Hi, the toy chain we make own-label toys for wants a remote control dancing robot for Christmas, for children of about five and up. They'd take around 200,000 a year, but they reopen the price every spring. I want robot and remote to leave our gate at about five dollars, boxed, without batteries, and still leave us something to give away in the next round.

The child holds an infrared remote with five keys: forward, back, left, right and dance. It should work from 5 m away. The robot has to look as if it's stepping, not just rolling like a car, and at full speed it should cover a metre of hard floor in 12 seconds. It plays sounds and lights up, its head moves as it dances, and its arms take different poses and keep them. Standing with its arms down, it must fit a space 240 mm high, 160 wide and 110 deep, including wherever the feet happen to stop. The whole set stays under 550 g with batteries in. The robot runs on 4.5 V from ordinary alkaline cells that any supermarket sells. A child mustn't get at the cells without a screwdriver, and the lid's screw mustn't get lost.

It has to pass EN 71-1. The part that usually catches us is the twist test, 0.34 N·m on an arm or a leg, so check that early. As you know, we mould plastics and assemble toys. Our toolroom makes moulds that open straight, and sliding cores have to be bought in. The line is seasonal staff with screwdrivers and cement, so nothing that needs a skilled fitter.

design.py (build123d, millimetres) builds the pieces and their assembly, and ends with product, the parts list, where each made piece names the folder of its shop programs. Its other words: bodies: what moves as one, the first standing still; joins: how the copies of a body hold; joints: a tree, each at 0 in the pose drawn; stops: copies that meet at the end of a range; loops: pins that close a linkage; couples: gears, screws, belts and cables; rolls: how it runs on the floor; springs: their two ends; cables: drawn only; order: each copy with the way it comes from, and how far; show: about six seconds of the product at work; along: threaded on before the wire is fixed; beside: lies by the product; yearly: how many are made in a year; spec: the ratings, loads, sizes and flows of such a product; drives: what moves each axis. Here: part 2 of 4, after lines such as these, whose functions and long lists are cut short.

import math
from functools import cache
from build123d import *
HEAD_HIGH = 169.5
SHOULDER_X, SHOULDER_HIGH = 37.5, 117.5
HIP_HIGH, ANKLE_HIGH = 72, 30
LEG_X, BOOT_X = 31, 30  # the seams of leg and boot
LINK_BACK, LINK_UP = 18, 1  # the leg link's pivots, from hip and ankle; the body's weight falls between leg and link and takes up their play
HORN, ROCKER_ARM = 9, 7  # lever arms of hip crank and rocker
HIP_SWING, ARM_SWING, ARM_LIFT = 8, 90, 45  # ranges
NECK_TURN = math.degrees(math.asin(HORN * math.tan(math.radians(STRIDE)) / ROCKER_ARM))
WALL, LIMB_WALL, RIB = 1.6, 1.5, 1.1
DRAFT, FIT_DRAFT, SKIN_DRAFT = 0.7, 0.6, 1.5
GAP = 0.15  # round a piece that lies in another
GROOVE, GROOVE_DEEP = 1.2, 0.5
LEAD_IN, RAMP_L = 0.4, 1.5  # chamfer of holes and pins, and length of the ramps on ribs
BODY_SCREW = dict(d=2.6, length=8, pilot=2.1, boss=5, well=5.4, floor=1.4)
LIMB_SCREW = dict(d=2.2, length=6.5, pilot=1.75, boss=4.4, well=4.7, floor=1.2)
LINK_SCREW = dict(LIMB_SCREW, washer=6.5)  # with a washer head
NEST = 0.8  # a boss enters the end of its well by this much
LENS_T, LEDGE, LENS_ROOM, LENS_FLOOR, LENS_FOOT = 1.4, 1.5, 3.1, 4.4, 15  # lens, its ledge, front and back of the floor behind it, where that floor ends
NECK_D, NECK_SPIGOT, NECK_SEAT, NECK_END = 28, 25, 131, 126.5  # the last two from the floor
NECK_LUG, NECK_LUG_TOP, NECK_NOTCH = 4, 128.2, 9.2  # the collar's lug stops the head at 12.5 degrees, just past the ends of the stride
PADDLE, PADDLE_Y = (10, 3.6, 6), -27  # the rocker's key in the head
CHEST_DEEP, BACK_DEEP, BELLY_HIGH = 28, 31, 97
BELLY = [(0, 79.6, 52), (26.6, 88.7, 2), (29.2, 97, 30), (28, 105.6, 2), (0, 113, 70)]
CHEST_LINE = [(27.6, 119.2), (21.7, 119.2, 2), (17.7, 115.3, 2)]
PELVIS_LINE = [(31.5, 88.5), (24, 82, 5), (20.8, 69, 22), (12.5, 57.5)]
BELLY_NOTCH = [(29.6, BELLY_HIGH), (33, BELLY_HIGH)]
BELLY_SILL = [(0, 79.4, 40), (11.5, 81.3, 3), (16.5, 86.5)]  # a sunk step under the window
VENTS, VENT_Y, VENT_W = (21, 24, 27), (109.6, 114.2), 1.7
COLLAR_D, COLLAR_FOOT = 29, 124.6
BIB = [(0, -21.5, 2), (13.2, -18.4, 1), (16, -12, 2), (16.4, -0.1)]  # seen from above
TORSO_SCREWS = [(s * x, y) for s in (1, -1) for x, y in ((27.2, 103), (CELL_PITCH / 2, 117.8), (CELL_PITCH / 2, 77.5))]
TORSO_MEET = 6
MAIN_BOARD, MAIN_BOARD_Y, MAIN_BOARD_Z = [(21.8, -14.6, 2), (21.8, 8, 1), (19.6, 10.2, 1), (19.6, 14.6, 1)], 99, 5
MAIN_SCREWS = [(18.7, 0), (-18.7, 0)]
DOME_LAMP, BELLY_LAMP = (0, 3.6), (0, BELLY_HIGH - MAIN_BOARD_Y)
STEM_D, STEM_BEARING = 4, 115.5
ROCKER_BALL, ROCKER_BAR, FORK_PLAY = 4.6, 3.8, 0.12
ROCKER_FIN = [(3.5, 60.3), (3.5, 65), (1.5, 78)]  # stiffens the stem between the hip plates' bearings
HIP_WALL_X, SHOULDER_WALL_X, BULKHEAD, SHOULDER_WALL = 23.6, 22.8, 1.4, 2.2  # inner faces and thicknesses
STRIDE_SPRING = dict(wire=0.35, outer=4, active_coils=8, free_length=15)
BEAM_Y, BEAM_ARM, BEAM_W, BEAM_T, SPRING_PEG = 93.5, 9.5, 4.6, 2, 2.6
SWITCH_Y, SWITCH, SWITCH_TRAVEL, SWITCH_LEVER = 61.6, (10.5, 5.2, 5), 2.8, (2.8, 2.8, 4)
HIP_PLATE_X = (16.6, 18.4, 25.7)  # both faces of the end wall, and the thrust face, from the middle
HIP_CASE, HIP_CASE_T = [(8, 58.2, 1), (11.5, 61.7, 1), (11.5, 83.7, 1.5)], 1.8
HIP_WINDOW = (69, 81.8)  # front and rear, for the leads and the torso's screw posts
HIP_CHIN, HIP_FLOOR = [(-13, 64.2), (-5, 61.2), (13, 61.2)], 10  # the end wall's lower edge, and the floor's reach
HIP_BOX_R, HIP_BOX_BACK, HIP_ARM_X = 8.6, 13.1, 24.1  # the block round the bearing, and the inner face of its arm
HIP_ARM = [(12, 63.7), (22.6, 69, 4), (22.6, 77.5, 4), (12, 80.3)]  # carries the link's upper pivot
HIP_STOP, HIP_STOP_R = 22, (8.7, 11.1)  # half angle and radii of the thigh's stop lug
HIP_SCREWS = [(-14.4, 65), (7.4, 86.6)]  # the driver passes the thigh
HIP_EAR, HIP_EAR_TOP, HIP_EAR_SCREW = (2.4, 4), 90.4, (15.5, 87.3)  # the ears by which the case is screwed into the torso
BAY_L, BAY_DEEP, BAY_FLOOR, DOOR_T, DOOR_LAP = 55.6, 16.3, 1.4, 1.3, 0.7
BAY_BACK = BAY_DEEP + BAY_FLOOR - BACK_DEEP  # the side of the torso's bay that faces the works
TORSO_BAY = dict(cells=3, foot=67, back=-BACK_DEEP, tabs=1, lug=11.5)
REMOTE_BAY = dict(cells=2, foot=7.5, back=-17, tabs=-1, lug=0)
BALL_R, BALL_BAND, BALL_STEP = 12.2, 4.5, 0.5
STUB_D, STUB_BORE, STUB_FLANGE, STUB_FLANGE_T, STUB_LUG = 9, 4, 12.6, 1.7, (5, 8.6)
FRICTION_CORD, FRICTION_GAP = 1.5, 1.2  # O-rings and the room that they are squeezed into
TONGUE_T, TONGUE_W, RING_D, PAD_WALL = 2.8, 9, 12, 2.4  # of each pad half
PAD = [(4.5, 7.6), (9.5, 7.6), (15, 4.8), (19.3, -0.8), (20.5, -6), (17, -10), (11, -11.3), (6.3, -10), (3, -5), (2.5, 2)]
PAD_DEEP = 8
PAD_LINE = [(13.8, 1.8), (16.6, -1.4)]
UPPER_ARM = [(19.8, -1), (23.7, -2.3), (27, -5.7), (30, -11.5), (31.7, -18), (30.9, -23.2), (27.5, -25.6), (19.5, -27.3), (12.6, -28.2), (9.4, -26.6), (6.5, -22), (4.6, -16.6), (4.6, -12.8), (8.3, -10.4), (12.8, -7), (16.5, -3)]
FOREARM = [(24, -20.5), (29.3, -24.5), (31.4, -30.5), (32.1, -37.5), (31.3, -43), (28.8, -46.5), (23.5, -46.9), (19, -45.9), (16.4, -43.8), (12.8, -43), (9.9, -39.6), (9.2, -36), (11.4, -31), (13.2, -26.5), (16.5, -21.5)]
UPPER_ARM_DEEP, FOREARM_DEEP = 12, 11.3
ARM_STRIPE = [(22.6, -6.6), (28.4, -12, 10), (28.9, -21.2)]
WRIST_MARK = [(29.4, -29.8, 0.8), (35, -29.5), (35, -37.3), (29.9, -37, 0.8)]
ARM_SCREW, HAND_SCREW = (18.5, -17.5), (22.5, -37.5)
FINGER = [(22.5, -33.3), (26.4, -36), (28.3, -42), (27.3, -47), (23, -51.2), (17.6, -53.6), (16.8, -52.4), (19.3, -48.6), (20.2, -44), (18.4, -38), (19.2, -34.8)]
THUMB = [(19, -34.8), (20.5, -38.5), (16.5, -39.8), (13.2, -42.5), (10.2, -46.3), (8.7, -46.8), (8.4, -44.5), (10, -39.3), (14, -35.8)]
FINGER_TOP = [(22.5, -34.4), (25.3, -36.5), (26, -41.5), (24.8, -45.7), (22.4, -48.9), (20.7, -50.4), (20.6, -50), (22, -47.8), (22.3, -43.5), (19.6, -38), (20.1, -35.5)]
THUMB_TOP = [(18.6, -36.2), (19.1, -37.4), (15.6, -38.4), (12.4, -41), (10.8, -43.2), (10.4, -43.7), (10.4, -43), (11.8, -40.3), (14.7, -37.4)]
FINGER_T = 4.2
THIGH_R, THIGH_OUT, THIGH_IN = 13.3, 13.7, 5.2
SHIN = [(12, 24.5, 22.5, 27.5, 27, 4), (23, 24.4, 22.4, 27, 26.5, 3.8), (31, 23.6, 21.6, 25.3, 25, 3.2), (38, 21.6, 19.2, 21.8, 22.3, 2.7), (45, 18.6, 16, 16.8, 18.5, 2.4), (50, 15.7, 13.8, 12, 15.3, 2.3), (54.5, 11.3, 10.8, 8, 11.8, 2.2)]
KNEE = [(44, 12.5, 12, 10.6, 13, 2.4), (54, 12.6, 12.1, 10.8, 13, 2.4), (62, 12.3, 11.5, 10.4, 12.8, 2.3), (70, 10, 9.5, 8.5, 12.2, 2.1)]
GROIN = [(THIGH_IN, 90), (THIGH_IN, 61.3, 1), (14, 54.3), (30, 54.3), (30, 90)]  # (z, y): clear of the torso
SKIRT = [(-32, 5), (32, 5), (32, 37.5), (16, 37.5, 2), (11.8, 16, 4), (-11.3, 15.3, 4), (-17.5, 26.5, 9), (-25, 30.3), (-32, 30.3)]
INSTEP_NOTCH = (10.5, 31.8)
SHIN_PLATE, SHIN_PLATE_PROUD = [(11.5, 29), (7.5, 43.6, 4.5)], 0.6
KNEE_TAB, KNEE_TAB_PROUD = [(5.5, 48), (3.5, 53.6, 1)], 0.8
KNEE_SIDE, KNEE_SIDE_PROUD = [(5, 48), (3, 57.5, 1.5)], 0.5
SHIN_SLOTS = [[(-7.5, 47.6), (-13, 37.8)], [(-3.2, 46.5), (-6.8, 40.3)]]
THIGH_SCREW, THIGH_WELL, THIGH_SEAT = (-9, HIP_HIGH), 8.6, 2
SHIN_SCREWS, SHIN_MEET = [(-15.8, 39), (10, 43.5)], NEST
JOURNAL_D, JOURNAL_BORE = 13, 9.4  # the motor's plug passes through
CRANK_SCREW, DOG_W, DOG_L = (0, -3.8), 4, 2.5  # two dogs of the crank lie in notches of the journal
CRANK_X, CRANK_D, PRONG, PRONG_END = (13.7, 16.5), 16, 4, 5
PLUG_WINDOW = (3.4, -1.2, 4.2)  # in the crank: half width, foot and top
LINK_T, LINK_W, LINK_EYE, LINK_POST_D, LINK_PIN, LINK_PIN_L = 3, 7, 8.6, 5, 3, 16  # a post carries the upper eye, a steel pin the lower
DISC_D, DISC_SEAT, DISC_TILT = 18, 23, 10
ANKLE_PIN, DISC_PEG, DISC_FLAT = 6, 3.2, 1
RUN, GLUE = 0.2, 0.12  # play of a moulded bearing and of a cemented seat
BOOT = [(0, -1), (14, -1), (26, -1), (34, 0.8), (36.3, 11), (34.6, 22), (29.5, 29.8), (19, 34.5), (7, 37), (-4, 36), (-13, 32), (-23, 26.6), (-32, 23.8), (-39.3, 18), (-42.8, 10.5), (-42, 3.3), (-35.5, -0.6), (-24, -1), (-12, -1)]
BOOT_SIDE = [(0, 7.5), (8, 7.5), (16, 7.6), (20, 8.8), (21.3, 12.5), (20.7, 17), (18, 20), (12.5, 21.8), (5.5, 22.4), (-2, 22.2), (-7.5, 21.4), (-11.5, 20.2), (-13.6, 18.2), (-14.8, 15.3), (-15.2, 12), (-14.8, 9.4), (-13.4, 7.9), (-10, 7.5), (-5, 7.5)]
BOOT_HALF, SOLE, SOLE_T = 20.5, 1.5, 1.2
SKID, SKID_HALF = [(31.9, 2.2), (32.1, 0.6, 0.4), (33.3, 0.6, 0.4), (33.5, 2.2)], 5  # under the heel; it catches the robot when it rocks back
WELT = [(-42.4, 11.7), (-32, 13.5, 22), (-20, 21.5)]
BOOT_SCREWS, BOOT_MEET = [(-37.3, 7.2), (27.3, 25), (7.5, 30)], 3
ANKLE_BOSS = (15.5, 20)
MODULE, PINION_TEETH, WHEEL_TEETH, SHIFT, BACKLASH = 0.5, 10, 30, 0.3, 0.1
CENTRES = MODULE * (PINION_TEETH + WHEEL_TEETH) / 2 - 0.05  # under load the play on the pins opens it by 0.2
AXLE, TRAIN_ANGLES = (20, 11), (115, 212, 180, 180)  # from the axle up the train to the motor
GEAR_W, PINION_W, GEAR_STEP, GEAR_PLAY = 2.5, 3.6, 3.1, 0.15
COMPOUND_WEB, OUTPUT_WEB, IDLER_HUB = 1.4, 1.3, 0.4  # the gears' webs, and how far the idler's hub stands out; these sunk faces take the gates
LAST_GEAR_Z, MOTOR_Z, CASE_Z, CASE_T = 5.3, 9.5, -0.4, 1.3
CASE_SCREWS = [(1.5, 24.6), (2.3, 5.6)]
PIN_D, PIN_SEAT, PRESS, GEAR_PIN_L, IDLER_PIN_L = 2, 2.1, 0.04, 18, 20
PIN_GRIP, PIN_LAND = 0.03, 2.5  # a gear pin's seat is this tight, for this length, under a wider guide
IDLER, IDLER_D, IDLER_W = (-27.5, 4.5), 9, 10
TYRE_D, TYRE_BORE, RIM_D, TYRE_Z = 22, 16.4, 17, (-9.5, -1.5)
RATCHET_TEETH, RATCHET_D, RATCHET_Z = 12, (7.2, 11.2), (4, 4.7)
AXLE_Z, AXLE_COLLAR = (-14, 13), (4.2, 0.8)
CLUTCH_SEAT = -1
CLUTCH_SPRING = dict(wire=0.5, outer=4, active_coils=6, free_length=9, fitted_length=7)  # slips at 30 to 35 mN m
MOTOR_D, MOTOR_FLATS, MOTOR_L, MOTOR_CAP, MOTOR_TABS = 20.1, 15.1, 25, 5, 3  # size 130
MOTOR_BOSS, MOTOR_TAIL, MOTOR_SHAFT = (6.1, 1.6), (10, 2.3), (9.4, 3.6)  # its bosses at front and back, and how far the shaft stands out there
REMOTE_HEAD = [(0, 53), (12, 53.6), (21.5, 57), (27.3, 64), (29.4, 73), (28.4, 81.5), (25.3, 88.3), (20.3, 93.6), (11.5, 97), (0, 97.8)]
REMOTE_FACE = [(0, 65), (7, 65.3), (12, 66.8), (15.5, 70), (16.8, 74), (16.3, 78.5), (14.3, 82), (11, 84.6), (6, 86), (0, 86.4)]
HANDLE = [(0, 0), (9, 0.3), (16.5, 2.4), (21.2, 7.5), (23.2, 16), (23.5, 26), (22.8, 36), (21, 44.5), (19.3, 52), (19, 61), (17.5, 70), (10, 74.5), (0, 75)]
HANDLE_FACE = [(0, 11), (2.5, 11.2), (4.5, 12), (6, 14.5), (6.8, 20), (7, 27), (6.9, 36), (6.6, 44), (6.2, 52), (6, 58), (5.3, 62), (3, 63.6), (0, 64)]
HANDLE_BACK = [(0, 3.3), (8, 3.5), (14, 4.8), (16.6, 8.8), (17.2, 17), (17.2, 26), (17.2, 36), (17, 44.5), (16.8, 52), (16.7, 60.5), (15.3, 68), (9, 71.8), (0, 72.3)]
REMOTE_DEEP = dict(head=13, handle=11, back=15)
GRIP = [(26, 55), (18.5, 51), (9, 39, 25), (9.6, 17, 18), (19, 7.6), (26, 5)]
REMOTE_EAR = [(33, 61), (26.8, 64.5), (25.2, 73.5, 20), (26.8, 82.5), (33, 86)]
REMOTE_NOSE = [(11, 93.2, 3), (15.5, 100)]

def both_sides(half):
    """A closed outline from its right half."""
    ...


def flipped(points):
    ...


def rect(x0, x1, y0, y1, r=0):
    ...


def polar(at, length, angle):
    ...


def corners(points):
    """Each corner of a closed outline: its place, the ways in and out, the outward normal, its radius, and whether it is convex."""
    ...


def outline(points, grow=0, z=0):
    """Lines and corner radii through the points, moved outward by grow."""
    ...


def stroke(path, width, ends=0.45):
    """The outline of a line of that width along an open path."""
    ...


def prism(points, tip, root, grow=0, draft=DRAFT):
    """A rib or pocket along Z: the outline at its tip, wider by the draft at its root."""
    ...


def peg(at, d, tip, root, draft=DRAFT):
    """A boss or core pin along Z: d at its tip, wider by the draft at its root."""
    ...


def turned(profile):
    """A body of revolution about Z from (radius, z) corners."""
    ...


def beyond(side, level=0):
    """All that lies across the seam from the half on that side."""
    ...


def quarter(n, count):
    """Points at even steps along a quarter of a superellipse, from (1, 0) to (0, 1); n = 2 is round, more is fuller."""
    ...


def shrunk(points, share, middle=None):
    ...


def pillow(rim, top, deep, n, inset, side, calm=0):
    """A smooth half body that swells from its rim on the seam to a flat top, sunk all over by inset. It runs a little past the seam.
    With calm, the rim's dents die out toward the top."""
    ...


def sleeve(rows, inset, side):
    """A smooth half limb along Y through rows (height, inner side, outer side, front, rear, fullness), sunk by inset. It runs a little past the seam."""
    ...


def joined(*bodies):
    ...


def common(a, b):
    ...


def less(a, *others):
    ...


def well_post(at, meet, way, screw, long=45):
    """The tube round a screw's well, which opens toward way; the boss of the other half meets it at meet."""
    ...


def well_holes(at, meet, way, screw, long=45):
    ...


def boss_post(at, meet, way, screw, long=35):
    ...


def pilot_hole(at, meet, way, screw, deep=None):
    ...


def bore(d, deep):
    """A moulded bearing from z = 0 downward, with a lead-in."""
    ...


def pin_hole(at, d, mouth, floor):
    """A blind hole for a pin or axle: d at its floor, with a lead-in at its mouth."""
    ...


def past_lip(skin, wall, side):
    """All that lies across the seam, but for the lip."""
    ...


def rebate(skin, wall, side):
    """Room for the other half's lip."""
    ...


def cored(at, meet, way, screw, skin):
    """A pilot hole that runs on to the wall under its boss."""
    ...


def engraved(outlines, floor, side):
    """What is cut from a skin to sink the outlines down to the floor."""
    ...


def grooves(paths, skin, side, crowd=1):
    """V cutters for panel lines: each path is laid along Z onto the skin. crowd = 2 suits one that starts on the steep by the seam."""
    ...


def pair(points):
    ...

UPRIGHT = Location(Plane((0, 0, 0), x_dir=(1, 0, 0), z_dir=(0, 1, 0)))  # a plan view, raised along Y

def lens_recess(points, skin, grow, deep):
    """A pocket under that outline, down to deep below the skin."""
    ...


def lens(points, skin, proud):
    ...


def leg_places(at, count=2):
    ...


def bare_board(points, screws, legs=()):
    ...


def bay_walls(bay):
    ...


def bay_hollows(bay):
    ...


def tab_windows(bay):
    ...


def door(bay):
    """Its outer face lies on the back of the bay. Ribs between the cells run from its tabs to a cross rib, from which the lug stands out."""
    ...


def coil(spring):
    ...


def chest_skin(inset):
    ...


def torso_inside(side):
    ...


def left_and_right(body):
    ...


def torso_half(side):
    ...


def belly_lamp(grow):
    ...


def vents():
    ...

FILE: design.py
def make_torso_front():
    belly = both_sides(BELLY)
    with BuildPart() as shell:
        add(torso_half(1))
        add(common(lens_recess(belly, chest_skin, RIB + 0.2, LENS_FLOOR), chest_skin(WALL / 2)))  # floor behind the window
        add(common(belly_lamp(RIB), chest_skin(LENS_ROOM + 0.6)))
        add([common(boss_post(at, TORSO_MEET, -1, BODY_SCREW), chest_skin(WALL / 2)) for at in TORSO_SCREWS])
        add(lens_recess(belly, chest_skin, 0.1, LENS_T), mode=Mode.SUBTRACT)
        add(lens_recess(belly, chest_skin, -LEDGE, LENS_ROOM), mode=Mode.SUBTRACT)
        add(common(belly_lamp(0), chest_skin(LENS_ROOM - 0.5)), mode=Mode.SUBTRACT)
        add([cored(at, TORSO_MEET, -1, BODY_SCREW, chest_skin(LENS_FLOOR if VENT_Y[0] > at[1] > BELLY_HIGH else WALL)) for at in TORSO_SCREWS], mode=Mode.SUBTRACT)
        add(vents(), mode=Mode.SUBTRACT)
        add(engraved([both_sides(BELLY_SILL)], chest_skin(GROOVE_DEEP), 1), mode=Mode.SUBTRACT)
        add(grooves([[*CHEST_LINE, *flipped(CHEST_LINE[::-1])], *pair(PELVIS_LINE), *pair(BELLY_NOTCH)], chest_skin(0), 1), mode=Mode.SUBTRACT)
    return shell.part


def switch_plan():
    return rect(-SWITCH[0] / 2, SWITCH[0] / 2, SWITCH_Y - SWITCH[1] / 2, SWITCH_Y + SWITCH[1] / 2)


def make_torso_rear():
    floor, inner, ear = -BACK_DEEP + BAY_DEEP + 1, -BACK_DEEP + WALL, -HIP_EAR[1] - 0.05
    posts = [(x, MAIN_BOARD_Y + y) for x, y in MAIN_SCREWS]
    lug_x, run = SHOULDER_WALL_X - FRICTION_GAP - STUB_FLANGE_T, (SWITCH_TRAVEL + SWITCH_LEVER[0]) / 2 + 0.4
    stops = [rect(lug_x, SHOULDER_WALL_X + 0.5, *sorted(SHOULDER_HIGH + s * (STUB_FLANGE / 2 + past) for past in (0.3, 0.3 + WALL))) for s in (1, -1)]
    with BuildPart() as shell:
        add(torso_half(-1))
        add(common(bay_walls(TORSO_BAY), torso_inside(-1)))
        add([common(well_post(at, TORSO_MEET, -1, BODY_SCREW), torso_inside(-1)) for at in TORSO_SCREWS])
        add([boss_post(at, MAIN_BOARD_Z, 1, LIMB_SCREW, MAIN_BOARD_Z - floor) for at in posts])
        add([boss_post(at, ear, 1, BODY_SCREW, ear - floor) for at in both_sides([HIP_EAR_SCREW])])  # for the hip plates
        add([peg((s * BEAM_ARM, BEAM_Y), SPRING_PEG, BAY_BACK + 4, floor, 3) for s in (1, -1)])  # for the stride springs
        add(common(less(prism(rect(-16, 16, COLLAR_FOOT - RIB - 0.1, COLLAR_FOOT - 0.1), -1, -35), UPRIGHT * peg((0, 0), NECK_SPIGOT - 2, 100, 140, 0)), torso_inside(-1)))  # shelf under the collar
        for stop in stops:  # of the arms' swing
            add(left_and_right(common(prism(stop, -STUB_LUG[0] / 2, -35), torso_inside(-1))))
        add(common(prism(switch_plan(), inner + 4, inner - 1, RIB + 0.1), torso_inside(-1)))
        add([prism(switch_plan(), inner, inner + 6, 0.1), prism(rect(-run, run, SWITCH_Y - 1.8, SWITCH_Y + 1.8), inner + 1, inner - 3, draft=0)], mode=Mode.SUBTRACT)
        add(bay_hollows(TORSO_BAY), mode=Mode.SUBTRACT)
        add(tab_windows(TORSO_BAY), mode=Mode.SUBTRACT)
        for at in TORSO_SCREWS:
            add(well_holes(at, TORSO_MEET, -1, BODY_SCREW), mode=Mode.SUBTRACT)
        add([pilot_hole(at, MAIN_BOARD_Z, 1, LIMB_SCREW, MAIN_BOARD_Z - floor - 0.5) for at in posts], mode=Mode.SUBTRACT)
        add([pilot_hole(at, ear, 1, BODY_SCREW, ear - floor - 0.5) for at in both_sides([HIP_EAR_SCREW])], mode=Mode.SUBTRACT)
    return shell.part


def make_battery_door():
    return door(TORSO_BAY)


def make_belly_window():
    with BuildPart() as window:
        add(lens(both_sides(BELLY), chest_skin, 0.3))
    return window.part


def make_neck_collar():
    with BuildPart() as collar:
        add(UPRIGHT * turned([(NECK_SPIGOT / 2 - 1, COLLAR_FOOT), (COLLAR_D / 2, COLLAR_FOOT), (COLLAR_D / 2 - 0.06, NECK_SEAT - 0.35, 0.6), (NECK_SPIGOT / 2 - 1, NECK_SEAT - 0.35)]))
        add(less(common(UPRIGHT * prism(both_sides(BIB), 117, HEAD_HIGH, draft=0), chest_skin(0.1)), chest_skin(WALL)))
        add(UPRIGHT * peg((0, 0), NECK_SPIGOT + 1.5 * RUN, COLLAR_FOOT - 3, NECK_SEAT + 1), mode=Mode.SUBTRACT)
        add(UPRIGHT * prism(rect(-NECK_LUG / 2, NECK_LUG / 2, NECK_SPIGOT / 2 - WALL, NECK_SPIGOT / 2 + 1, 0.3), NECK_LUG_TOP, COLLAR_FOOT))
    return collar.part


def make_main_board():
    return bare_board(MAIN_BOARD, MAIN_SCREWS, leg_places(BELLY_LAMP))


def make_rocker():
    """The balls lie in the hip cranks' forks, the beam on the stride springs; the key on top turns the head. Its foot turns in the hip plates' floor."""
    low, top, reach, foot = HIP_HIGH - HORN, HEAD_HIGH + PADDLE_Y, BEAM_ARM + BEAM_W / 2, HIP_CASE[0][1] - 2.1
    with BuildPart() as rocker:
        add(UPRIGHT * peg((0, 0), STEM_D, foot, top, 0))
        add([UPRIGHT * peg((0, 0), STEM_D + 2.4, y, y + 1.5, 0) for y in (STEM_BEARING + BULKHEAD + 0.05, STEM_BEARING - 1.8, foot)])  # two collars carry the head, one holds the foot
        extrude(Plane.ZY * Face(outline(both_sides(ROCKER_FIN))), BEAM_T / 2, both=True)
        add(prism(rect(-reach, reach, BEAM_Y - BEAM_W / 2, BEAM_Y + BEAM_W / 2, 2), -BEAM_T / 2, BEAM_T / 2, draft=0))
        add([peg((s * BEAM_ARM, BEAM_Y), SPRING_PEG - 0.6, -BEAM_T / 2 - 2.5, 0, 5) for s in (1, -1)])
        with Locations((0, top, 0)):
            Box(*PADDLE)
        with Locations((0, low, 0)):
            Cylinder(ROCKER_BAR / 2, 2 * ROCKER_ARM, rotation=(0, 90, 0))
            with Locations((ROCKER_ARM, 0), (-ROCKER_ARM, 0)):
                Sphere(ROCKER_BALL / 2)
    return rocker.part


def stride_spring(s):
    """The spring on that side, as the stride squeezes it."""
    turn = math.radians(NECK_TURN)
    return dict(STRIDE_SPRING, fitted_length=round(-BAY_BACK - BEAM_T / 2 - (s * BEAM_ARM + STRIDE_SPRING["outer"] / 2) * math.tan(turn), 1))


def make_right_stride_spring():
    return coil(stride_spring(-1))


def make_left_stride_spring():
    return coil(stride_spring(1))


# ======== Shoulders and arms

def ball_skin(r):
    return Solid.make_sphere(r).rotate(Axis.Z, 90)


def ball_slot():
    """The pad's tongue runs in here; its ends are the stops."""
    far = [polar(polar((0, 0), TONGUE_W / 2, s * (ARM_LIFT / 2 + 90)), long, s * ARM_LIFT / 2) for s, long in ((-1, 5), (-1, 17), (1, 17), (1, 5))]
    return prism(far, -TONGUE_T - GAP, TONGUE_T + GAP, draft=0)


def ball_stub():
    wall = SHOULDER_X - SHOULDER_WALL_X
    face, flange = wall - SHOULDER_WALL - 0.1, wall + FRICTION_GAP
    profile = [(0, 9), (6.4, 9), (6.4, face), (STUB_D / 2, face), (STUB_D / 2, flange), (STUB_FLANGE / 2, flange), (STUB_FLANGE / 2, flange + STUB_FLANGE_T), (0, flange + STUB_FLANGE_T + 0.2)]
    return Rot(0, -90, 0) * turned(profile)


def stub_bore():
    return Rot(0, -90, 0) * peg((0, 0), STUB_BORE, 5, SHOULDER_X - SHOULDER_WALL_X + FRICTION_GAP + 0.2, 0)


BALL_MEET = -TONGUE_T - NEST


def ball_half(side):
    with BuildPart() as half:
        add([common(ball_skin(BALL_R), beyond(side, side * BALL_BAND)), ball_skin(BALL_R - BALL_STEP), ball_stub()])
        add([ball_skin(BALL_R - BALL_STEP - 1.3), stub_bore(), ball_slot(), beyond(side)], mode=Mode.SUBTRACT)
    return half.part


def make_ball_front():
    flange = SHOULDER_X - SHOULDER_WALL_X + FRICTION_GAP
    with BuildPart() as ball:
        add(ball_half(1))
        add(prism(rect(-flange - STUB_FLANGE_T + 0.07, -flange - 0.07, -STUB_LUG[0] / 2, STUB_LUG[0] / 2), STUB_LUG[1], 4, draft=FIT_DRAFT))  # stop of the swing
        add(peg((0, 0), LIMB_SCREW["boss"] - 0.1, BALL_MEET, 4, FIT_DRAFT))
        add(common(peg((0, 0), 7, TONGUE_T + FRICTION_GAP, BALL_R), ball_skin(BALL_R - 1.2)))  # seat of the O-ring
        add(pilot_hole((0, 0), BALL_MEET, -1, LIMB_SCREW, 12.5), mode=Mode.SUBTRACT)
    return ball.part


def make_ball_rear():
    with BuildPart() as ball:
        add(ball_half(-1))
        add(common(well_post((0, 0), BALL_MEET, -1, LIMB_SCREW), ball_skin(BALL_R - 1.2)))
        add(well_holes((0, 0), BALL_MEET, -1, LIMB_SCREW), mode=Mode.SUBTRACT)
    return ball.part


@cache
def pad_skin(inset, side):
    return pillow(PAD, shrunk(PAD, 0.1), PAD_DEEP, 2.4, inset, side)


def pad_hollow(side, grow=0):
    """The walls are thick where tongue and tail leave them, and a rib in line with the tongue's upper edge ties them together."""
    line = [polar(polar((0, 0), TONGUE_W / 2 - 0.6, 90 - ARM_LIFT / 2), long, -ARM_LIFT / 2) for long in (10, 25)]
    walls = [peg((0, 0), 2 * (BALL_R + PAD_WALL - grow), -side * 3, side * 10), prism(rect(0, 25, -14, -8.3 - grow), -side * 3, side * 10)]
    return less(pad_skin(1.3 - grow, side), *walls, *[prism(stroke(line, 1.2, 0), -side * 3, side * 10, draft=FIT_DRAFT)] * (not grow))


def pad_half(side):
    tongue = stroke([(0, 0), polar((0, 0), BALL_R + 1, -ARM_LIFT / 2)], TONGUE_W, 0)
    tail = stroke([ARM_SCREW, (15, -8)], 8.6, 0)
    with BuildPart() as half:
        add(less(pad_skin(0, side), peg((0, 0), 2 * BALL_R + 0.4, -side * 3, side * 10)))
        add([prism(tongue, 0, side * TONGUE_T, draft=0), peg((0, 0), RING_D, 0, side * TONGUE_T, 0), prism(tail, 0, side * TONGUE_T, draft=0), peg(ARM_SCREW, 9, 0, side * TONGUE_T, 0)])
        add([pad_hollow(side), beyond(side)], mode=Mode.SUBTRACT)
        add([peg(at, LIMB_SCREW["boss"] + RUN, -4, 4, 0) for at in ((0, 0), ARM_SCREW)], mode=Mode.SUBTRACT)
        add(engraved([stroke(PAD_LINE, 1.6)], pad_skin(GROOVE_DEEP, side), side), mode=Mode.SUBTRACT)
    return half.part


def make_shoulder_pad_a():
    return pad_half(1)


def make_shoulder_pad_b():
    return pad_half(-1)


@cache
def upper_arm_skin(inset, side):
    return pillow(UPPER_ARM, shrunk(UPPER_ARM, 0.08), UPPER_ARM_DEEP, 2.7, inset, side, 2)


@cache
def forearm_skin(inset, side):
    return pillow(FOREARM, shrunk(FOREARM, 0.08), FOREARM_DEEP, 2.8, inset, side, 2)


def smooth_plan(points, grow, high):
    rim = [here + out * grow - Vector(0, 0, high) for here, _, _, out, _, _ in corners(points)]
    spots = [0]
    for a, b in zip(points, points[1:] + points[:1]):
        spots.append(spots[-1] + math.dist(a, b) ** 0.7)
    return Solid.extrude(Face(Wire([Edge.make_spline(rim, periodic=True, parameters=spots)])), (0, 0, 2 * high))


def arm_openings(side):
    """For the shoulder pad and the claws."""
    return [pad_skin(-GAP, side), smooth_plan(FINGER, GAP, 1.5 * FINGER_T + 0.1), smooth_plan(THUMB, GAP, FINGER_T / 2 + 0.1)]


ARM_STACKS = [(ARM_SCREW, TONGUE_T), (HAND_SCREW, 1.5 * FINGER_T)]  # each screw, and half the height of what lies on its boss


@cache
def arm_half(side):
    with BuildPart() as half:
        add([upper_arm_skin(0, side), forearm_skin(0, side)])
        add(upper_arm_skin(LIMB_WALL, side), mode=Mode.SUBTRACT)
        add(forearm_skin(LIMB_WALL, side), mode=Mode.SUBTRACT)
        add(beyond(side), mode=Mode.SUBTRACT)
        for opening in arm_openings(side):
            add(opening, mode=Mode.SUBTRACT)
        for (at, high), skin in zip(ARM_STACKS, (upper_arm_skin, forearm_skin)):
            if side > 0:
                add([peg(at, LIMB_SCREW["boss"] - high / 30, -high - NEST, high + 1, FIT_DRAFT), common(peg(at, 6, high, 20), skin(LIMB_WALL / 2, side))])
                add(cored(at, -high - NEST, -1, LIMB_SCREW, skin(LIMB_WALL, side)), mode=Mode.SUBTRACT)
            else:
                add(common(well_post(at, -high - NEST, -1, LIMB_SCREW), skin(LIMB_WALL / 2, side)))
                add(well_holes(at, -high - NEST, -1, LIMB_SCREW), mode=Mode.SUBTRACT)
        add(engraved([stroke(ARM_STRIPE, 1.8)], upper_arm_skin(0.5, side), side), mode=Mode.SUBTRACT)
        add(engraved([WRIST_MARK], forearm_skin(0.5, side), side), mode=Mode.SUBTRACT)
    return half.part


def other_hand(piece, plane):
    with BuildPart() as twin:
        add(mirror(piece, about=plane, mode=Mode.PRIVATE))
    return twin.part


def make_left_arm_front():
    return arm_half(1)


def make_left_arm_rear():
    return arm_half(-1)


def make_right_arm_front():
    return other_hand(arm_half(1), Plane.YZ)


def make_right_arm_rear():
    return other_hand(arm_half(-1), Plane.YZ)


def talon(points, spine):
    """A claw that is round toward its tip and flat where it lies on the hand's boss."""
    half = less(pillow(points, spine, FINGER_T / 2, 2.2, 0, 1), beyond(1))
    return [half, half.mirror(Plane.XY)]


def claws(thumb):
    with BuildPart() as claw:
        add(talon(FINGER, FINGER_TOP))
        if thumb:
            add(talon(THUMB, THUMB_TOP))
        add(peg(HAND_SCREW, LIMB_SCREW["boss"] + RUN, -3, 3, 0), mode=Mode.SUBTRACT)
    return claw.part


def make_finger():
    return claws(False)


def make_finger_and_thumb():
    return claws(True)


# ======== Legs

@cache
def thigh_skin(inset):
    r, out = THIGH_R - inset, THIGH_OUT - inset
    half = [(r * share, out * rise) for share, rise in quarter(2.25, 8)]
    arc = Edge.make_spline([(x, 0, -z) for x, z in half[:0:-1]] + [(x, 0, z) for x, z in half], tangents=[(1, 0, 0), (-1, 0, 0)])
    return Pos(0, HIP_HIGH) * Rot(0, 0, -90) * Solid.revolve(Face(Wire([arc, Edge.make_line(arc @ 1, arc @ 0)])), 360, Axis.Z)


@cache
def shin_skin(inset, side):
    return sleeve(SHIN, inset, side)


def from_front(points, back, grow=0, middle=0):
    """A prism along X through an outline (z, y), from the front to back."""
    return Location(Plane((0, 0, middle), x_dir=(0, 0, 1), z_dir=(-1, 0, 0))) * prism(points, -back, 50, grow, 0)


@cache
def leg_skin(inset, side):
    with BuildPart() as skin:
        add(sleeve(KNEE, inset, side))
        add(thigh_skin(inset))
        if side > 0:
            add(from_front(GROIN, 30, inset), mode=Mode.SUBTRACT)
        add(shin_skin(inset, side))
    return skin.part


def instep_notch():
    half, high = INSTEP_NOTCH
    return from_front(both_sides([(half, 10), (half, high - 0.2, 0.5), (0, high)]), -12)


def ankle_seat(side):
    """Where an ankle disc lies: Z runs outward along the ankle's axis."""
    return Pos(0, ANKLE_HIGH, LEG_X - BOOT_X) * Rot(0, 90 - 90 * side, 0) * Pos(0, 0, DISC_SEAT)


def link_slot(side):
    """The link comes up through the back of the shin."""
    return prism(rect(LINK_BACK - LINK_W / 2 - 0.6, 40, 30, 53), LEG_X - BOOT_X + side * (LINK_T / 2 + 0.4), -2 * side, draft=0)


HIP = (0, HIP_HIGH)
JOURNAL_END = LEG_X - CRANK_X[1]
JOURNAL_SCREW = (CRANK_SCREW[0], HIP_HIGH + CRANK_SCREW[1])


def journal():
    """It runs in the hip plate, and goes on through the thigh's wall to the seam."""
    r = (JOURNAL_D - GAP) / 2
    tip = r - (JOURNAL_END - THIGH_IN - 0.7) * math.tan(math.radians(DRAFT))
    return Pos(*HIP) * turned([(0, 0.3), (r - 0.05, 0.3), (r, THIGH_IN - 1), (r + 0.4, THIGH_IN - 0.1), (r, THIGH_IN + 0.3), (tip, JOURNAL_END - LEAD_IN), (tip - LEAD_IN, JOURNAL_END), (0, JOURNAL_END)])


def journal_bore():
    return less(peg(HIP, JOURNAL_BORE, JOURNAL_END + 0.5, -1), peg(JOURNAL_SCREW, BODY_SCREW["boss"] - 0.3, -2, JOURNAL_END + 1))


def hip_stop(angle, grow, tip, root):
    """The thigh's lug behind the journal, or its pocket in the hip plate."""
    inner, outer = HIP_STOP_R
    wedge = prism([polar(HIP, r, s * angle) for r, s in ((3, -1), (16, -1), (16, 1), (3, 1))], tip, root)
    return less(common(wedge, peg(HIP, 2 * (outer + grow), tip, root)), peg(HIP, 2 * (inner - grow), root, tip))


def ankle_pin():
    """It stands inside the shin; its shoulder keeps the boot in the middle."""
    r, shoulder, tip = (ANKLE_PIN - GAP) / 2, ANKLE_BOSS[1] + GAP - DISC_SEAT, ANKLE_BOSS[0] + 0.3 - DISC_SEAT
    return turned([(0, -1), (r + 1.5, -1), (r + 1.4, shoulder), (r + 0.04, shoulder), (r, tip + LEAD_IN), (r - LEAD_IN, tip), (0, tip)])


def disc_peg(grow, tip):
    """Its flat sets the disc's tilt. The hole for it is blind, so no cement reaches the ankle."""
    return less(peg((0, 0), DISC_PEG + 2 * grow, tip, 0.8 + grow, FIT_DRAFT), prism(rect(-3, 3, DISC_FLAT + grow, 3), 2, tip - 1, draft=FIT_DRAFT))


def thigh_well(grow, deeper=0):
    x, y = THIGH_SCREW
    return prism(rect(x - 8, x + 2.6, y - THIGH_WELL / 2, y + THIGH_WELL / 2, 3), deeper - THIGH_SEAT, -20, grow)


def thigh_notch(grow):
    """In the inner half the well runs on as a notch, which bares the front of the screw's boss."""
    x, y = THIGH_SCREW
    return less(prism(rect(x - 8, x - 0.3, y - THIGH_WELL / 2, y + THIGH_WELL / 2, 1), 0, 8, grow), peg(THIGH_SCREW, LIMB_SCREW["boss"] - 2 * grow, 9, -1))


@cache
def leg_half(side):
    inside, (x, y), wide = leg_skin(LIMB_WALL / 2, side), THIGH_SCREW, THIGH_WELL / 2 + RIB
    with BuildPart() as half:
        add(leg_skin(0, side))
        add(common(from_front(both_sides(SHIN_PLATE), -5), shin_skin(-SHIN_PLATE_PROUD, side)))
        add(common(from_front(both_sides(KNEE_TAB), -5), sleeve(KNEE, -KNEE_TAB_PROUD, side)))
        if side < 0:
            add(common(prism(both_sides(KNEE_SIDE), -5, -20, draft=0), sleeve(KNEE, -KNEE_SIDE_PROUD, side)))
        add(ankle_seat(side) * peg((0, 0), DISC_D + 0.2, 3, -6))
        add(ankle_seat(side) * Rot(-DISC_TILT, 0, 0) * peg((0, 0), DISC_D + 1.4, 0, 8, 0), mode=Mode.SUBTRACT)
        add(leg_skin(LIMB_WALL, side), mode=Mode.SUBTRACT)
        add(past_lip(leg_skin, LIMB_WALL, side) if side > 0 else [beyond(side), rebate(leg_skin, LIMB_WALL, side)], mode=Mode.SUBTRACT)
        add([prism(SKIRT, -40, 40, draft=0), instep_notch(), link_slot(side)], mode=Mode.SUBTRACT)
        add(ankle_seat(side) * ankle_pin())
        add(ankle_seat(side) * disc_peg(GLUE / 2, -6), mode=Mode.SUBTRACT)
        if side > 0:
            add([journal(), hip_stop(HIP_STOP, 0, LEG_X - HIP_PLATE_X[1] - 0.3, THIGH_IN - 1)])
            add([common(prism(stroke([HIP, polar(HIP, 16, turn)], RIB + 0.9 * (turn == 180), 0), 0.6, 2 * THIGH_IN), inside) for turn in range(0, 360, 60)])  # ribs round the journal
            add([common(well_post(at, SHIN_MEET, 1, LIMB_SCREW), inside) for at in SHIN_SCREWS])
            add(prism(rect(x - 8, x, y - wide - 0.3, y + wide + 0.3), 0, -2, draft=0), mode=Mode.SUBTRACT)
            add([common(prism(rect(x - 8, x + 0.8, y - wide, y + wide, 1), 0, THIGH_IN), inside), peg(THIGH_SCREW, LIMB_SCREW["boss"] - 0.05, -NEST, THIGH_IN - 1)])
            add(thigh_notch(0), mode=Mode.SUBTRACT)
            add([journal_bore(), pilot_hole(JOURNAL_SCREW, JOURNAL_END, 1, BODY_SCREW, JOURNAL_END - 1.5), pilot_hole(THIGH_SCREW, -NEST, -1, LIMB_SCREW, THIGH_IN + 1)], mode=Mode.SUBTRACT)
            add([prism(rect(s * 3, s * 7, HIP_HIGH - DOG_W / 2, HIP_HIGH + DOG_W / 2), JOURNAL_END - DOG_L, JOURNAL_END + 1) for s in (1, -1)], mode=Mode.SUBTRACT)
            for at in SHIN_SCREWS:
                add(well_holes(at, SHIN_MEET, 1, LIMB_SCREW), mode=Mode.SUBTRACT)
        else:
            add(common(thigh_well(RIB, THIGH_SEAT), thigh_skin(LIMB_WALL / 3)))
            add([common(boss_post(at, SHIN_MEET, 1, LIMB_SCREW), joined(inside, beyond(side))) for at in SHIN_SCREWS])
            add([thigh_well(0), *well_holes(THIGH_SCREW, -NEST, -1, LIMB_SCREW)[1:], *(cored(at, SHIN_MEET, 1, LIMB_SCREW, shin_skin(LIMB_WALL, side)) for at in SHIN_SCREWS)], mode=Mode.SUBTRACT)
            add(engraved([stroke(path, 1.8) for path in SHIN_SLOTS], shin_skin(0.5, side), side), mode=Mode.SUBTRACT)
    return half.part


def make_right_leg_inner():
    return leg_half(1)


def make_right_leg_outer():
    return leg_half(-1)


def make_left_leg_inner():
    return other_hand(leg_half(1), Plane.XY)


def make_left_leg_outer():
    return other_hand(leg_half(-1), Plane.XY)

def make_ankle_disc():
    r = DISC_D / 2
    with BuildPart() as disc:
        add(Rot(-DISC_TILT, 0, 0) * turned([(0, 0), (r, 0), (r - 0.3, 1.3, 0.6), (r - 2, 1.5), (r - 2.3, 1.1), (r - 2.8, 2, 1), (2.5, 2.4, 20), (0, 2.4)]))
        add(disc_peg(0, -3.5))
        chamfer(disc.edges().group_by(Axis.Z)[0], LEAD_IN)
    return disc.part


def make_leg_link():
    """Its lower eye lies on the origin."""
    long = HIP_HIGH - ANKLE_HIGH
    with BuildPart() as link:
        with BuildSketch():
            with Locations((0, long / 2)):
                SlotCenterToCenter(long, LINK_W, rotation=90)
            Circle((LINK_PIN + RUN / 2) / 2, mode=Mode.SUBTRACT)
            with Locations((0, long)):
                Circle(LINK_EYE / 2)
                Circle(LINK_POST_D / 2, mode=Mode.SUBTRACT)
        extrude(amount=LINK_T / 2, both=True)
    return link.part


LINK_TOP, LINK_FOOT = (LINK_BACK, HIP_HIGH + LINK_UP), (LINK_BACK, ANKLE_HIGH + LINK_UP)
LINK_SEAT = BOOT_X + LINK_T / 2 + GAP  # of the link's screw, from the middle


def hip_hollows(side):
    """What a hip plate's core forms: its inside, the windows, the room under block and arm, and the halves of the rocker's two bearings."""
    back, low, high = side * HIP_PLATE_X[0], HIP_HIGH - HIP_BOX_R - 0.4, HIP_HIGH + HIP_BOX_R + 0.4
    return [prism(both_sides(HIP_CASE), back, 0, -HIP_CASE_T), prism(rect(-13, 13, *HIP_WINDOW), back, 0, -0.1), prism(rect(HIP_CASE[-1][0] - 0.2, 16, low, high), back, 0),
            prism(rect(HIP_BOX_BACK, 24, low, high), side * HIP_ARM_X, 0), UPRIGHT * peg((0, 0), STEM_D + GAP, HIP_CASE[0][1] - 1, HIP_CASE[-1][1] + 1, 0)]


def hip_chin(side):
    """The floor ends short of the belly's wall."""
    return prism([*HIP_CHIN, (HIP_CHIN[-1][0], 55), (HIP_CHIN[0][0], 55)], side * HIP_FLOOR, side * 20)


def hip_plate(side):
    """It carries a hip's bearing and stop, and the link's upper pivot. The left one has the screws' heads, the right one their bosses."""
    (back, wall, face), (x, y), r = (side * reach for reach in HIP_PLATE_X), HIP_EAR_SCREW, (BODY_SCREW["d"] + 0.3) / 2
    low, high, post = HIP_HIGH - HIP_BOX_R, HIP_HIGH + HIP_BOX_R, (LINK_POST_D - GAP) / 2
    with BuildPart() as plate:
        add(prism(both_sides(HIP_CASE), wall, 0))
        add(prism([(-HIP_BOX_R, low, HIP_BOX_R - 0.1), (HIP_BOX_BACK + 0.2, low), (HIP_BOX_BACK + 0.2, high), (-HIP_BOX_R, high, HIP_BOX_R - 0.1)], face, back - side / 2))
        add(prism(HIP_ARM, face, side * (HIP_ARM_X - 0.5), draft=0))
        pivot = [(0, HIP_ARM_X + 1), (LINK_EYE / 2, HIP_ARM_X + 1), (LINK_EYE / 2 - 0.05, LINK_SEAT - LINK_T - 2 * GAP), (post, LINK_SEAT - LINK_T - 2 * GAP), (post - 0.04, LINK_SEAT - LEAD_IN), (post - LEAD_IN, LINK_SEAT), (0, LINK_SEAT)]
        add(Pos(*LINK_TOP) * Rot(90 - 90 * side, 0, 0) * turned(pivot))
        add(prism(rect(*HIP_EAR, HIP_CASE[-1][1] - 1, HIP_EAR_TOP), wall, 0))
        add(from_front([(side * (x - r), y - r, 1.3), (side * 20, y - r - 0.1), (side * 20, y + r + 0.1), (side * (x - r), y + r, 1.3)], 6), mode=Mode.SUBTRACT)
        for at, way in zip(HIP_SCREWS, (0, -90)):
            if side > 0:
                add([peg(at, BODY_SCREW["well"] + 2 * RIB, NEST + BODY_SCREW["floor"], 0), prism(stroke([at, polar(at, 3.8, way)], 7, 0), NEST + BODY_SCREW["floor"], 0)])
                add([peg(at, 2 * r, -1, 3, 0), pin_hole(at, BODY_SCREW["boss"] + GAP, 0, NEST)], mode=Mode.SUBTRACT)
            else:
                add([peg(at, BODY_SCREW["boss"] - 0.2, -8.3, 0), peg(at, BODY_SCREW["boss"] - 0.05, NEST, 0), prism(stroke([at, polar(at, 3.8, way)], 3, 0), -8.3, 0)])
                add(pilot_hole(at, NEST, 1, BODY_SCREW), mode=Mode.SUBTRACT)
        for hollow in (*hip_hollows(side), hip_chin(side)):
            add(hollow, mode=Mode.SUBTRACT)
        add(Pos(*HIP, face) * Rot(90 - 90 * side, 0, 0) * bore(JOURNAL_D, HIP_PLATE_X[2] - HIP_PLATE_X[0]), mode=Mode.SUBTRACT)
        add([hip_stop(HIP_STOP + HIP_SWING, LEAD_IN, wall, face + side), pilot_hole(LINK_TOP, side * LINK_SEAT, side, LINK_SCREW, LINK_SEAT - HIP_ARM_X + 0.5)], mode=Mode.SUBTRACT)
    return plate.part


def make_right_hip_plate():
    return hip_plate(-1)


def make_left_hip_plate():
    return hip_plate(1)


def make_hip_crank():
    """It lies as the right leg does, with the hip on the origin. Screwed to the journal's end, it keeps the leg in the hip plate."""
    end, fork, (wide, foot, top) = LEG_X - CRANK_X[0], (ROCKER_BALL + FORK_PLAY) / 2 + 0.02, PLUG_WINDOW
    with BuildPart() as crank:
        add([peg((0, 0), CRANK_D, JOURNAL_END, end, 0), prism(rect(-fork - PRONG - 0.3, fork + PRONG + 0.3, -HORN - PRONG / 2, 0, 0.5), JOURNAL_END, end, draft=0)])
        add([prism(rect(s * fork, s * (fork + PRONG), -HORN - PRONG / 2 + 0.2, -HORN + PRONG / 2, 0.5), LEG_X - PRONG_END, end - 0.5, draft=FIT_DRAFT) for s in (1, -1)])
        add([prism(rect(s * wide, s * (JOURNAL_D / 2 - 0.6), (0.1 - DOG_W) / 2, (DOG_W - 0.1) / 2), JOURNAL_END - DOG_L + 0.2, JOURNAL_END + 0.5, draft=0) for s in (1, -1)])
        for tips in (0, -1):
            chamfer(crank.edges().group_by(Axis.Z)[tips], LEAD_IN)
        add([prism(rect(-wide, wide, foot, top, 0.8), JOURNAL_END - 1, end + 1, draft=0), peg(CRANK_SCREW, BODY_SCREW["d"] + 0.3, JOURNAL_END - 1, end + 1, 0)], mode=Mode.SUBTRACT)
    return crank.part


# ======== Boots and their drives

def train():
    """The axle, the three gear pins and the motor."""
    places = [AXLE]
    for angle in TRAIN_ANGLES:
        places.append(polar(places[-1], CENTRES, angle))
    return places


def gear_z(k):
    """The end of the pinion of the k-th compound gear, counted from the axle."""
    return LAST_GEAR_Z + (k - 1) * GEAR_STEP


OUTPUT_Z = gear_z(0) + PINION_W
GEAR_CLEAR = MODULE * (WHEEL_TEETH + 2 - 2 * SHIFT) + 0.6
CASE_TOP = CASE_Z + CASE_T


@cache
def boot_skin(inset, side):
    slope = math.tan(math.radians(DRAFT))
    level = SOLE + inset * SOLE_T / LIMB_WALL
    with BuildPart() as skin:
        add(pillow(BOOT, BOOT_SIDE, BOOT_HALF, 2.2, inset, side))
        add(sole_cut(level, slope, side), mode=Mode.SUBTRACT)
    return skin.part


def sole_cut(level, slope, side):
    return from_front([(-side * 10, -10), (side * 30, -10), (side * 30, level + 30 * slope), (-side * 10, level - 10 * slope)], 50)


@cache
def boot_inside(side):
    return joined(boot_skin(LIMB_WALL / 2, side), beyond(side))


def boot_openings(side):
    """For the tyre, the idler, the wires and the link."""
    link = rect(LINK_BACK - LINK_W / 2 - 1.2, LINK_BACK + LINK_W / 2 + 1.2, 30, 40)
    windows = [prism(points, side * half, -2 * side) for points, half in ((rect(IDLER[0] - 4.9, IDLER[0] + 4.9, -1, 4.5), IDLER_W / 2 + 0.2), (rect(-3, 3, 33, 40), 3.2), (link, LINK_T / 2 + 2 * GAP))]
    return windows + [prism(rect(AXLE[0] - 8.2, AXLE[0] + 8.2, -1, 4), TYRE_Z[0] - 1.2, 1)] * (side < 0)


def ankle_hole(side):
    return pin_hole((0, ANKLE_HIGH), ANKLE_PIN - 0.03, side * ANKLE_BOSS[1], side * (ANKLE_BOSS[0] - 1.5))


def boot_uppers(inset, side):
    """The sole is too thin for a lip."""
    return less(boot_skin(inset, side), prism(rect(-50, 50, -5, 5 + side * GAP), -5, 5, draft=0))


def motor_seat():
    """Two arcs take the boss on the motor's end cap; its tags lie between them."""
    (x, y), face = train()[4], MOTOR_Z - MOTOR_L - 0.3
    return common(peg((x, y), MOTOR_TAIL[0] + 2.8, face, -BOOT_HALF + 0.7), prism(rect(x - 8, x + 8, y - 3.6, y + 3.6), face, -BOOT_HALF + 0.7))


@cache
def boot_half(side):
    inside, hollow, places, wall = boot_inside(side), boot_skin(LIMB_WALL, side), train(), side * (BOOT_HALF - 0.7)

    def boss(at, d, tip):
        return common(peg(at, d, tip, wall), inside)

    with BuildPart() as half:
        add(boot_skin(0, side))
        add([hollow, *boot_openings(side)], mode=Mode.SUBTRACT)
        add(past_lip(boot_uppers, LIMB_WALL, side) if side > 0 else [beyond(side), rebate(boot_uppers, LIMB_WALL, side)], mode=Mode.SUBTRACT)
        add(grooves([WELT], boot_skin(0, side), side, 2), mode=Mode.SUBTRACT)
        add(prism(SKID, side * SKID_HALF, 0))
        # bosses for the ankle and for the pins of idler and link
        add([less(peg((0, ANKLE_HIGH), ANKLE_PIN + 2.8, side * ANKLE_BOSS[1], side * 8), boot_skin(LIMB_WALL / 3, side)), boss((0, ANKLE_HIGH), ANKLE_PIN + 2.6, side * ANKLE_BOSS[0])])
        add([boss(IDLER, 4.4, side * (IDLER_W / 2 + 0.2)), boss(LINK_FOOT, LINK_PIN + 2.4, side * (LINK_T / 2 + GAP))])
        if side > 0:
            add([common(well_post(at, BOOT_MEET, 1, LIMB_SCREW), inside) for at in BOOT_SCREWS])
            add([boss(at, LIMB_SCREW["boss"] - 0.2, CASE_TOP) for at in CASE_SCREWS])
            add(common(prism(rect(CASE_SCREWS[1][0] - 1.5, CASE_SCREWS[1][0] + 1.5, SOLE, CASE_SCREWS[1][1] - 1.2), CASE_TOP + 0.5, wall), inside))
            tops = [gear_z(k) + PINION_W + GEAR_W + GEAR_PLAY for k in range(4)]
            for k in range(4):  # each boss is relieved for the gear before it
                add(less(boss(places[k], 4.6, tops[k]), peg(places[k + 1], GEAR_CLEAR * (k < 3) or 8, BOOT_HALF - LIMB_WALL - 0.5, 0)))
            add([pin_hole(places[k], PIN_SEAT, tops[k], CASE_TOP + GEAR_PIN_L + 0.5) for k in (1, 2, 3)], mode=Mode.SUBTRACT)
            add([pin_hole(AXLE, PIN_SEAT, tops[0], AXLE_Z[1] + 0.5), *(cored(at, CASE_TOP, -1, LIMB_SCREW, hollow) for at in CASE_SCREWS)], mode=Mode.SUBTRACT)
            for at in BOOT_SCREWS:
                add(well_holes(at, BOOT_MEET, 1, LIMB_SCREW), mode=Mode.SUBTRACT)
        else:
            add([common(boss_post(at, BOOT_MEET, 1, LIMB_SCREW), inside) for at in BOOT_SCREWS])
            add([boss(AXLE, 4.6, TYRE_Z[0] - 1), less(motor_seat(), pin_hole(places[4], MOTOR_TAIL[0] + RUN, MOTOR_Z - MOTOR_L - 0.3, -BOOT_HALF))])
            add([pin_hole(AXLE, PIN_SEAT, TYRE_Z[0] - 1, AXLE_Z[0] - GEAR_PLAY), *(cored(at, BOOT_MEET, 1, LIMB_SCREW, hollow) for at in BOOT_SCREWS)], mode=Mode.SUBTRACT)
        add(peg(places[4], PIN_D + 1, side * (BOOT_HALF - 1), side * (BOOT_HALF - 2), 0), mode=Mode.SUBTRACT)  # clears the end of the motor's shaft
        add([ankle_hole(side), pin_hole(IDLER, PIN_SEAT, side * (IDLER_W / 2 + 0.2), side * (IDLER_PIN_L / 2 + 0.3))], mode=Mode.SUBTRACT)
        add(pin_hole(LINK_FOOT, LINK_PIN + 0.02, side * (LINK_T / 2 + GAP), side * (LINK_PIN_L / 2 + 0.3)), mode=Mode.SUBTRACT)
    return half.part


def make_right_boot_inner():
    return boot_half(1)


def make_right_boot_outer():
    return boot_half(-1)


def make_left_boot_inner():
    return other_hand(boot_half(1), Plane.XY)


def make_left_boot_outer():
    return other_hand(boot_half(-1), Plane.XY)


def motor_pocket(grow, tip, root):
    x, y = train()[4]
    return common(peg((x, y), MOTOR_D + 2 * grow, tip, root), prism(rect(x - MOTOR_FLATS / 2, x + MOTOR_FLATS / 2, y - 15, y + 15), tip, root, grow))


@cache
def make_right_gear_case():
    """It holds the motor and the gear pins, keeps the axle by a ring round the wheel's hub, and walls the gears off from the tyre's window."""
    places, (upper, lower), rear = train(), CASE_SCREWS, AXLE[0] + 9.5
    plate = [(places[4][0] + 6, 7.5), (lower[0] - 3, lower[1] - 2.5, 1.5), (rear, lower[1] - 2.5, 1), (rear, 15, 3), (places[1][0] + 3.6, 23.6, 3),
             (upper[0] + 4, 23.6, 1), (upper[0] + 1.5, upper[1] + 2.7, 1.5), (upper[0] - 2.5, upper[1] + 2.7, 1.5), (places[4][0] + 6, 22)]
    with BuildPart() as case:
        add([prism(plate, CASE_Z, CASE_TOP, draft=0), motor_pocket(RIB + GAP, MOTOR_Z + 1.2, CASE_Z)])
        add([peg(places[k], 4.4, gear_z(k) - GEAR_PLAY, CASE_Z + 0.3) for k in (1, 2, 3)])
        add([motor_pocket(0.1, MOTOR_Z, CASE_Z - 1), peg(places[4], MOTOR_BOSS[0] + 0.1, 0, 20, 0), peg(AXLE, RATCHET_D[1] + 0.7, -5, 5, 0)], mode=Mode.SUBTRACT)
        add([pin_hole(places[k], PIN_D + PIN_GRIP, gear_z(k) - GEAR_PLAY, CASE_TOP + PIN_LAND) for k in (1, 2, 3)], mode=Mode.SUBTRACT)
        add([*(peg(places[k], PIN_D - PIN_GRIP, CASE_TOP, CASE_TOP + PIN_LAND + 1, 0) for k in (1, 2, 3)), *(peg(at, LIMB_SCREW["d"] + 0.3, -5, 5, 0) for at in CASE_SCREWS)], mode=Mode.SUBTRACT)
    return case.part


def make_left_gear_case():
    return other_hand(make_right_gear_case(), Plane.XY)


@cache
def teeth(count):
    """Involute teeth of 20 degrees; the pinion's are shifted outward and the wheel's inward. One tooth lies on +X."""
    shift, pressure = SHIFT if count == PINION_TEETH else -SHIFT, math.radians(20)
    pitch = MODULE * count / 2
    base, tip, root = pitch * math.cos(pressure), pitch + MODULE * (1 + shift), pitch - MODULE * (1.25 - shift)
    thick = MODULE * (math.pi / 2 + 2 * shift * math.tan(pressure)) - BACKLASH / 2

    def half_angle(r):
        roll = math.acos(min(base / r, 1))
        return math.degrees(thick / 2 / pitch + math.tan(pressure) - pressure - math.tan(roll) + roll)

    edges, step = [], 360 / count
    for middle in (step * k for k in range(count)):
        rise, fall = ([polar((0, 0), r, middle + s * half_angle(r)) for r in (base, (base + tip) / 2, tip)] for s in (-1, 1))
        foot, heel, following = (polar((0, 0), root, middle + turn) for turn in (-half_angle(base), half_angle(base), step - half_angle(base)))
        edges += [Edge.make_line(foot, rise[0]), Edge.make_three_point_arc(*rise), Edge.make_line(rise[2], fall[2]), Edge.make_three_point_arc(*fall[::-1]), Edge.make_line(fall[0], heel), Edge.make_line(heel, following)]
    return Face(Wire(edges))


def make_motor_pinion():
    with BuildPart() as pinion:
        extrude(teeth(PINION_TEETH), PINION_W + 0.4)
        with Locations((0, 0, PINION_W + 0.4)):
            Hole((PIN_D - PRESS) / 2)
    return pinion.part


def make_compound_gear():
    with BuildPart() as gear:
        extrude(teeth(PINION_TEETH), PINION_W)
        extrude(Pos(0, 0, PINION_W) * teeth(WHEEL_TEETH), GEAR_W)
        add(turned([(2.5, PINION_W + COMPOUND_WEB), (5.6, PINION_W + COMPOUND_WEB), (5.7, PINION_W + 3), (2.4, PINION_W + 3)]), mode=Mode.SUBTRACT)  # leaves an even web
        with Locations((0, 0, PINION_W + GEAR_W)):
            CounterSinkHole(PIN_D / 2 + 0.05, PIN_D / 2 + 0.3, counter_sink_angle=90)
    return gear.part


def ratchet(way):
    """V teeth on a ring; those of the wheel (1) point up into those of the gear (-1)."""
    (inner, outer), (low, high), step = RATCHET_D, RATCHET_Z, 360 / RATCHET_TEETH
    base, tip = (low, high - 0.1) if way > 0 else (high, low + 0.1)
    planar = [[(r, r * math.tan(math.radians(turn)), z) for turn, z in ((-11.2, base - way * 0.1), (-2.6, tip), (2.6, tip), (11.2, base - way * 0.1))] for r in (inner / 2 + 0.1, outer / 2 - 0.2)]
    tooth = Solid.make_loft([Wire.make_polygon(points) for points in planar], ruled=True)
    return [tooth.rotate(Axis.Z, step * (k + (way < 0) / 2)) for k in range(RATCHET_TEETH)]


def make_output_gear():
    """It lies as in the right boot, with the axle on the origin."""
    inner, outer = (d / 2 for d in RATCHET_D)
    with BuildPart() as gear:
        extrude(Pos(0, 0, OUTPUT_Z) * teeth(WHEEL_TEETH), GEAR_W)
        add(turned([(0, RATCHET_Z[0] - 0.3), (2.3, RATCHET_Z[0] - 0.3), (2.4, OUTPUT_Z), (inner - 0.1, OUTPUT_Z), (inner, RATCHET_Z[1]), (outer, RATCHET_Z[1]), (outer + 0.05, OUTPUT_Z + 0.5), (0, OUTPUT_Z + 0.5)]))
        add(ratchet(-1))
        add(turned([(2.5, OUTPUT_Z + OUTPUT_WEB), (5.6, OUTPUT_Z + OUTPUT_WEB), (5.7, OUTPUT_Z + 3), (2.4, OUTPUT_Z + 3)]), mode=Mode.SUBTRACT)
        add(peg((0, 0), PIN_D - PRESS, 0, 20, 0), mode=Mode.SUBTRACT)
    return gear.part


def make_wheel():
    """Loose on the axle; the spring in its hub presses its ratchet into the gear's."""
    (inner, outer), (low, high), rim = (d / 2 for d in RATCHET_D), TYRE_Z, RIM_D / 2
    bore, pocket, face = (PIN_D + RUN) / 2, AXLE_COLLAR[0] / 2 + 0.08, RATCHET_Z[0] - 0.3
    with BuildPart() as wheel:
        add(turned([(bore, CLUTCH_SEAT), (bore, face), (inner - 0.2, face), (inner - 0.1, RATCHET_Z[0]), (outer, RATCHET_Z[0]), (outer + 0.1, high + 0.8), (rim + 0.7, high + 0.8), (rim + 0.7, high), (rim + 0.05, high), (rim - 0.05, low),
                    (rim - 1.1, low), (rim - 1.2, high - 0.5), (outer - 1, high - 0.5), (outer - 1.1, face - 1.3), (3.35, face - 1.3), (3.2, low), (pocket + 0.05, low), (pocket - 0.05, CLUTCH_SEAT)]))
        add(ratchet(1))
    return wheel.part


def make_tyre():
    wide = TYRE_Z[1] - TYRE_Z[0]
    with BuildPart() as tyre:
        with BuildSketch():
            Circle(TYRE_D / 2)
            Circle(TYRE_BORE / 2, mode=Mode.SUBTRACT)
            with PolarLocations(TYRE_D / 2, 24, start_angle=7.5):
                Circle(0.5, mode=Mode.SUBTRACT)  # tread
        extrude(amount=wide)
    return tyre.part


def axle_profile():
    r, (low, high), (collar, thick) = PIN_D / 2, AXLE_Z, AXLE_COLLAR
    seat = CLUTCH_SEAT - CLUTCH_SPRING["fitted_length"]
    return [(0, low), (r - 0.2, low), (r, low + 0.3), (r, seat - thick), (collar / 2 - 0.2, seat - thick), (collar / 2, seat - thick + 0.2), (collar / 2, seat - 0.2), (collar / 2 - 0.2, seat), (r, seat), (r, high - 0.3), (r - 0.2, high), (0, high)]


def make_axle():
    with BuildPart() as axle:
        add(turned(axle_profile()))
    return axle.part


def make_clutch_spring():
    return coil(CLUTCH_SPRING)


def make_idler():
    r, half, bore = IDLER_D / 2, IDLER_W / 2, PIN_D / 2 + 0.06
    with BuildPart() as idler:
        add(turned([(bore, -half), (2.2, -half), (2.3, -half + IDLER_HUB), (r - 0.5, -half + IDLER_HUB, 0.8), (r + 0.03, 0, 10), (r - 0.5, half - IDLER_HUB, 0.8), (2.3, half - IDLER_HUB), (2.2, half), (bore, half)]))
    return idler.part


# ======== Remote

@cache
def remote_skin(inset, side):
    head = pillow(both_sides(REMOTE_HEAD), both_sides(REMOTE_FACE), REMOTE_DEEP["head" if side > 0 else "back"], 2.3, inset, side)
    if side > 0:
        return joined(head, pillow(both_sides(HANDLE), both_sides(HANDLE_FACE), REMOTE_DEEP["handle"], 2.3, inset, side))
    return joined(head, pillow(both_sides(HANDLE), both_sides(HANDLE_BACK), -REMOTE_BAY["back"], 2.2, inset, side))


def trim_windows():
    return [*pair(GRIP), *pair(REMOTE_EAR), both_sides(REMOTE_NOSE)]
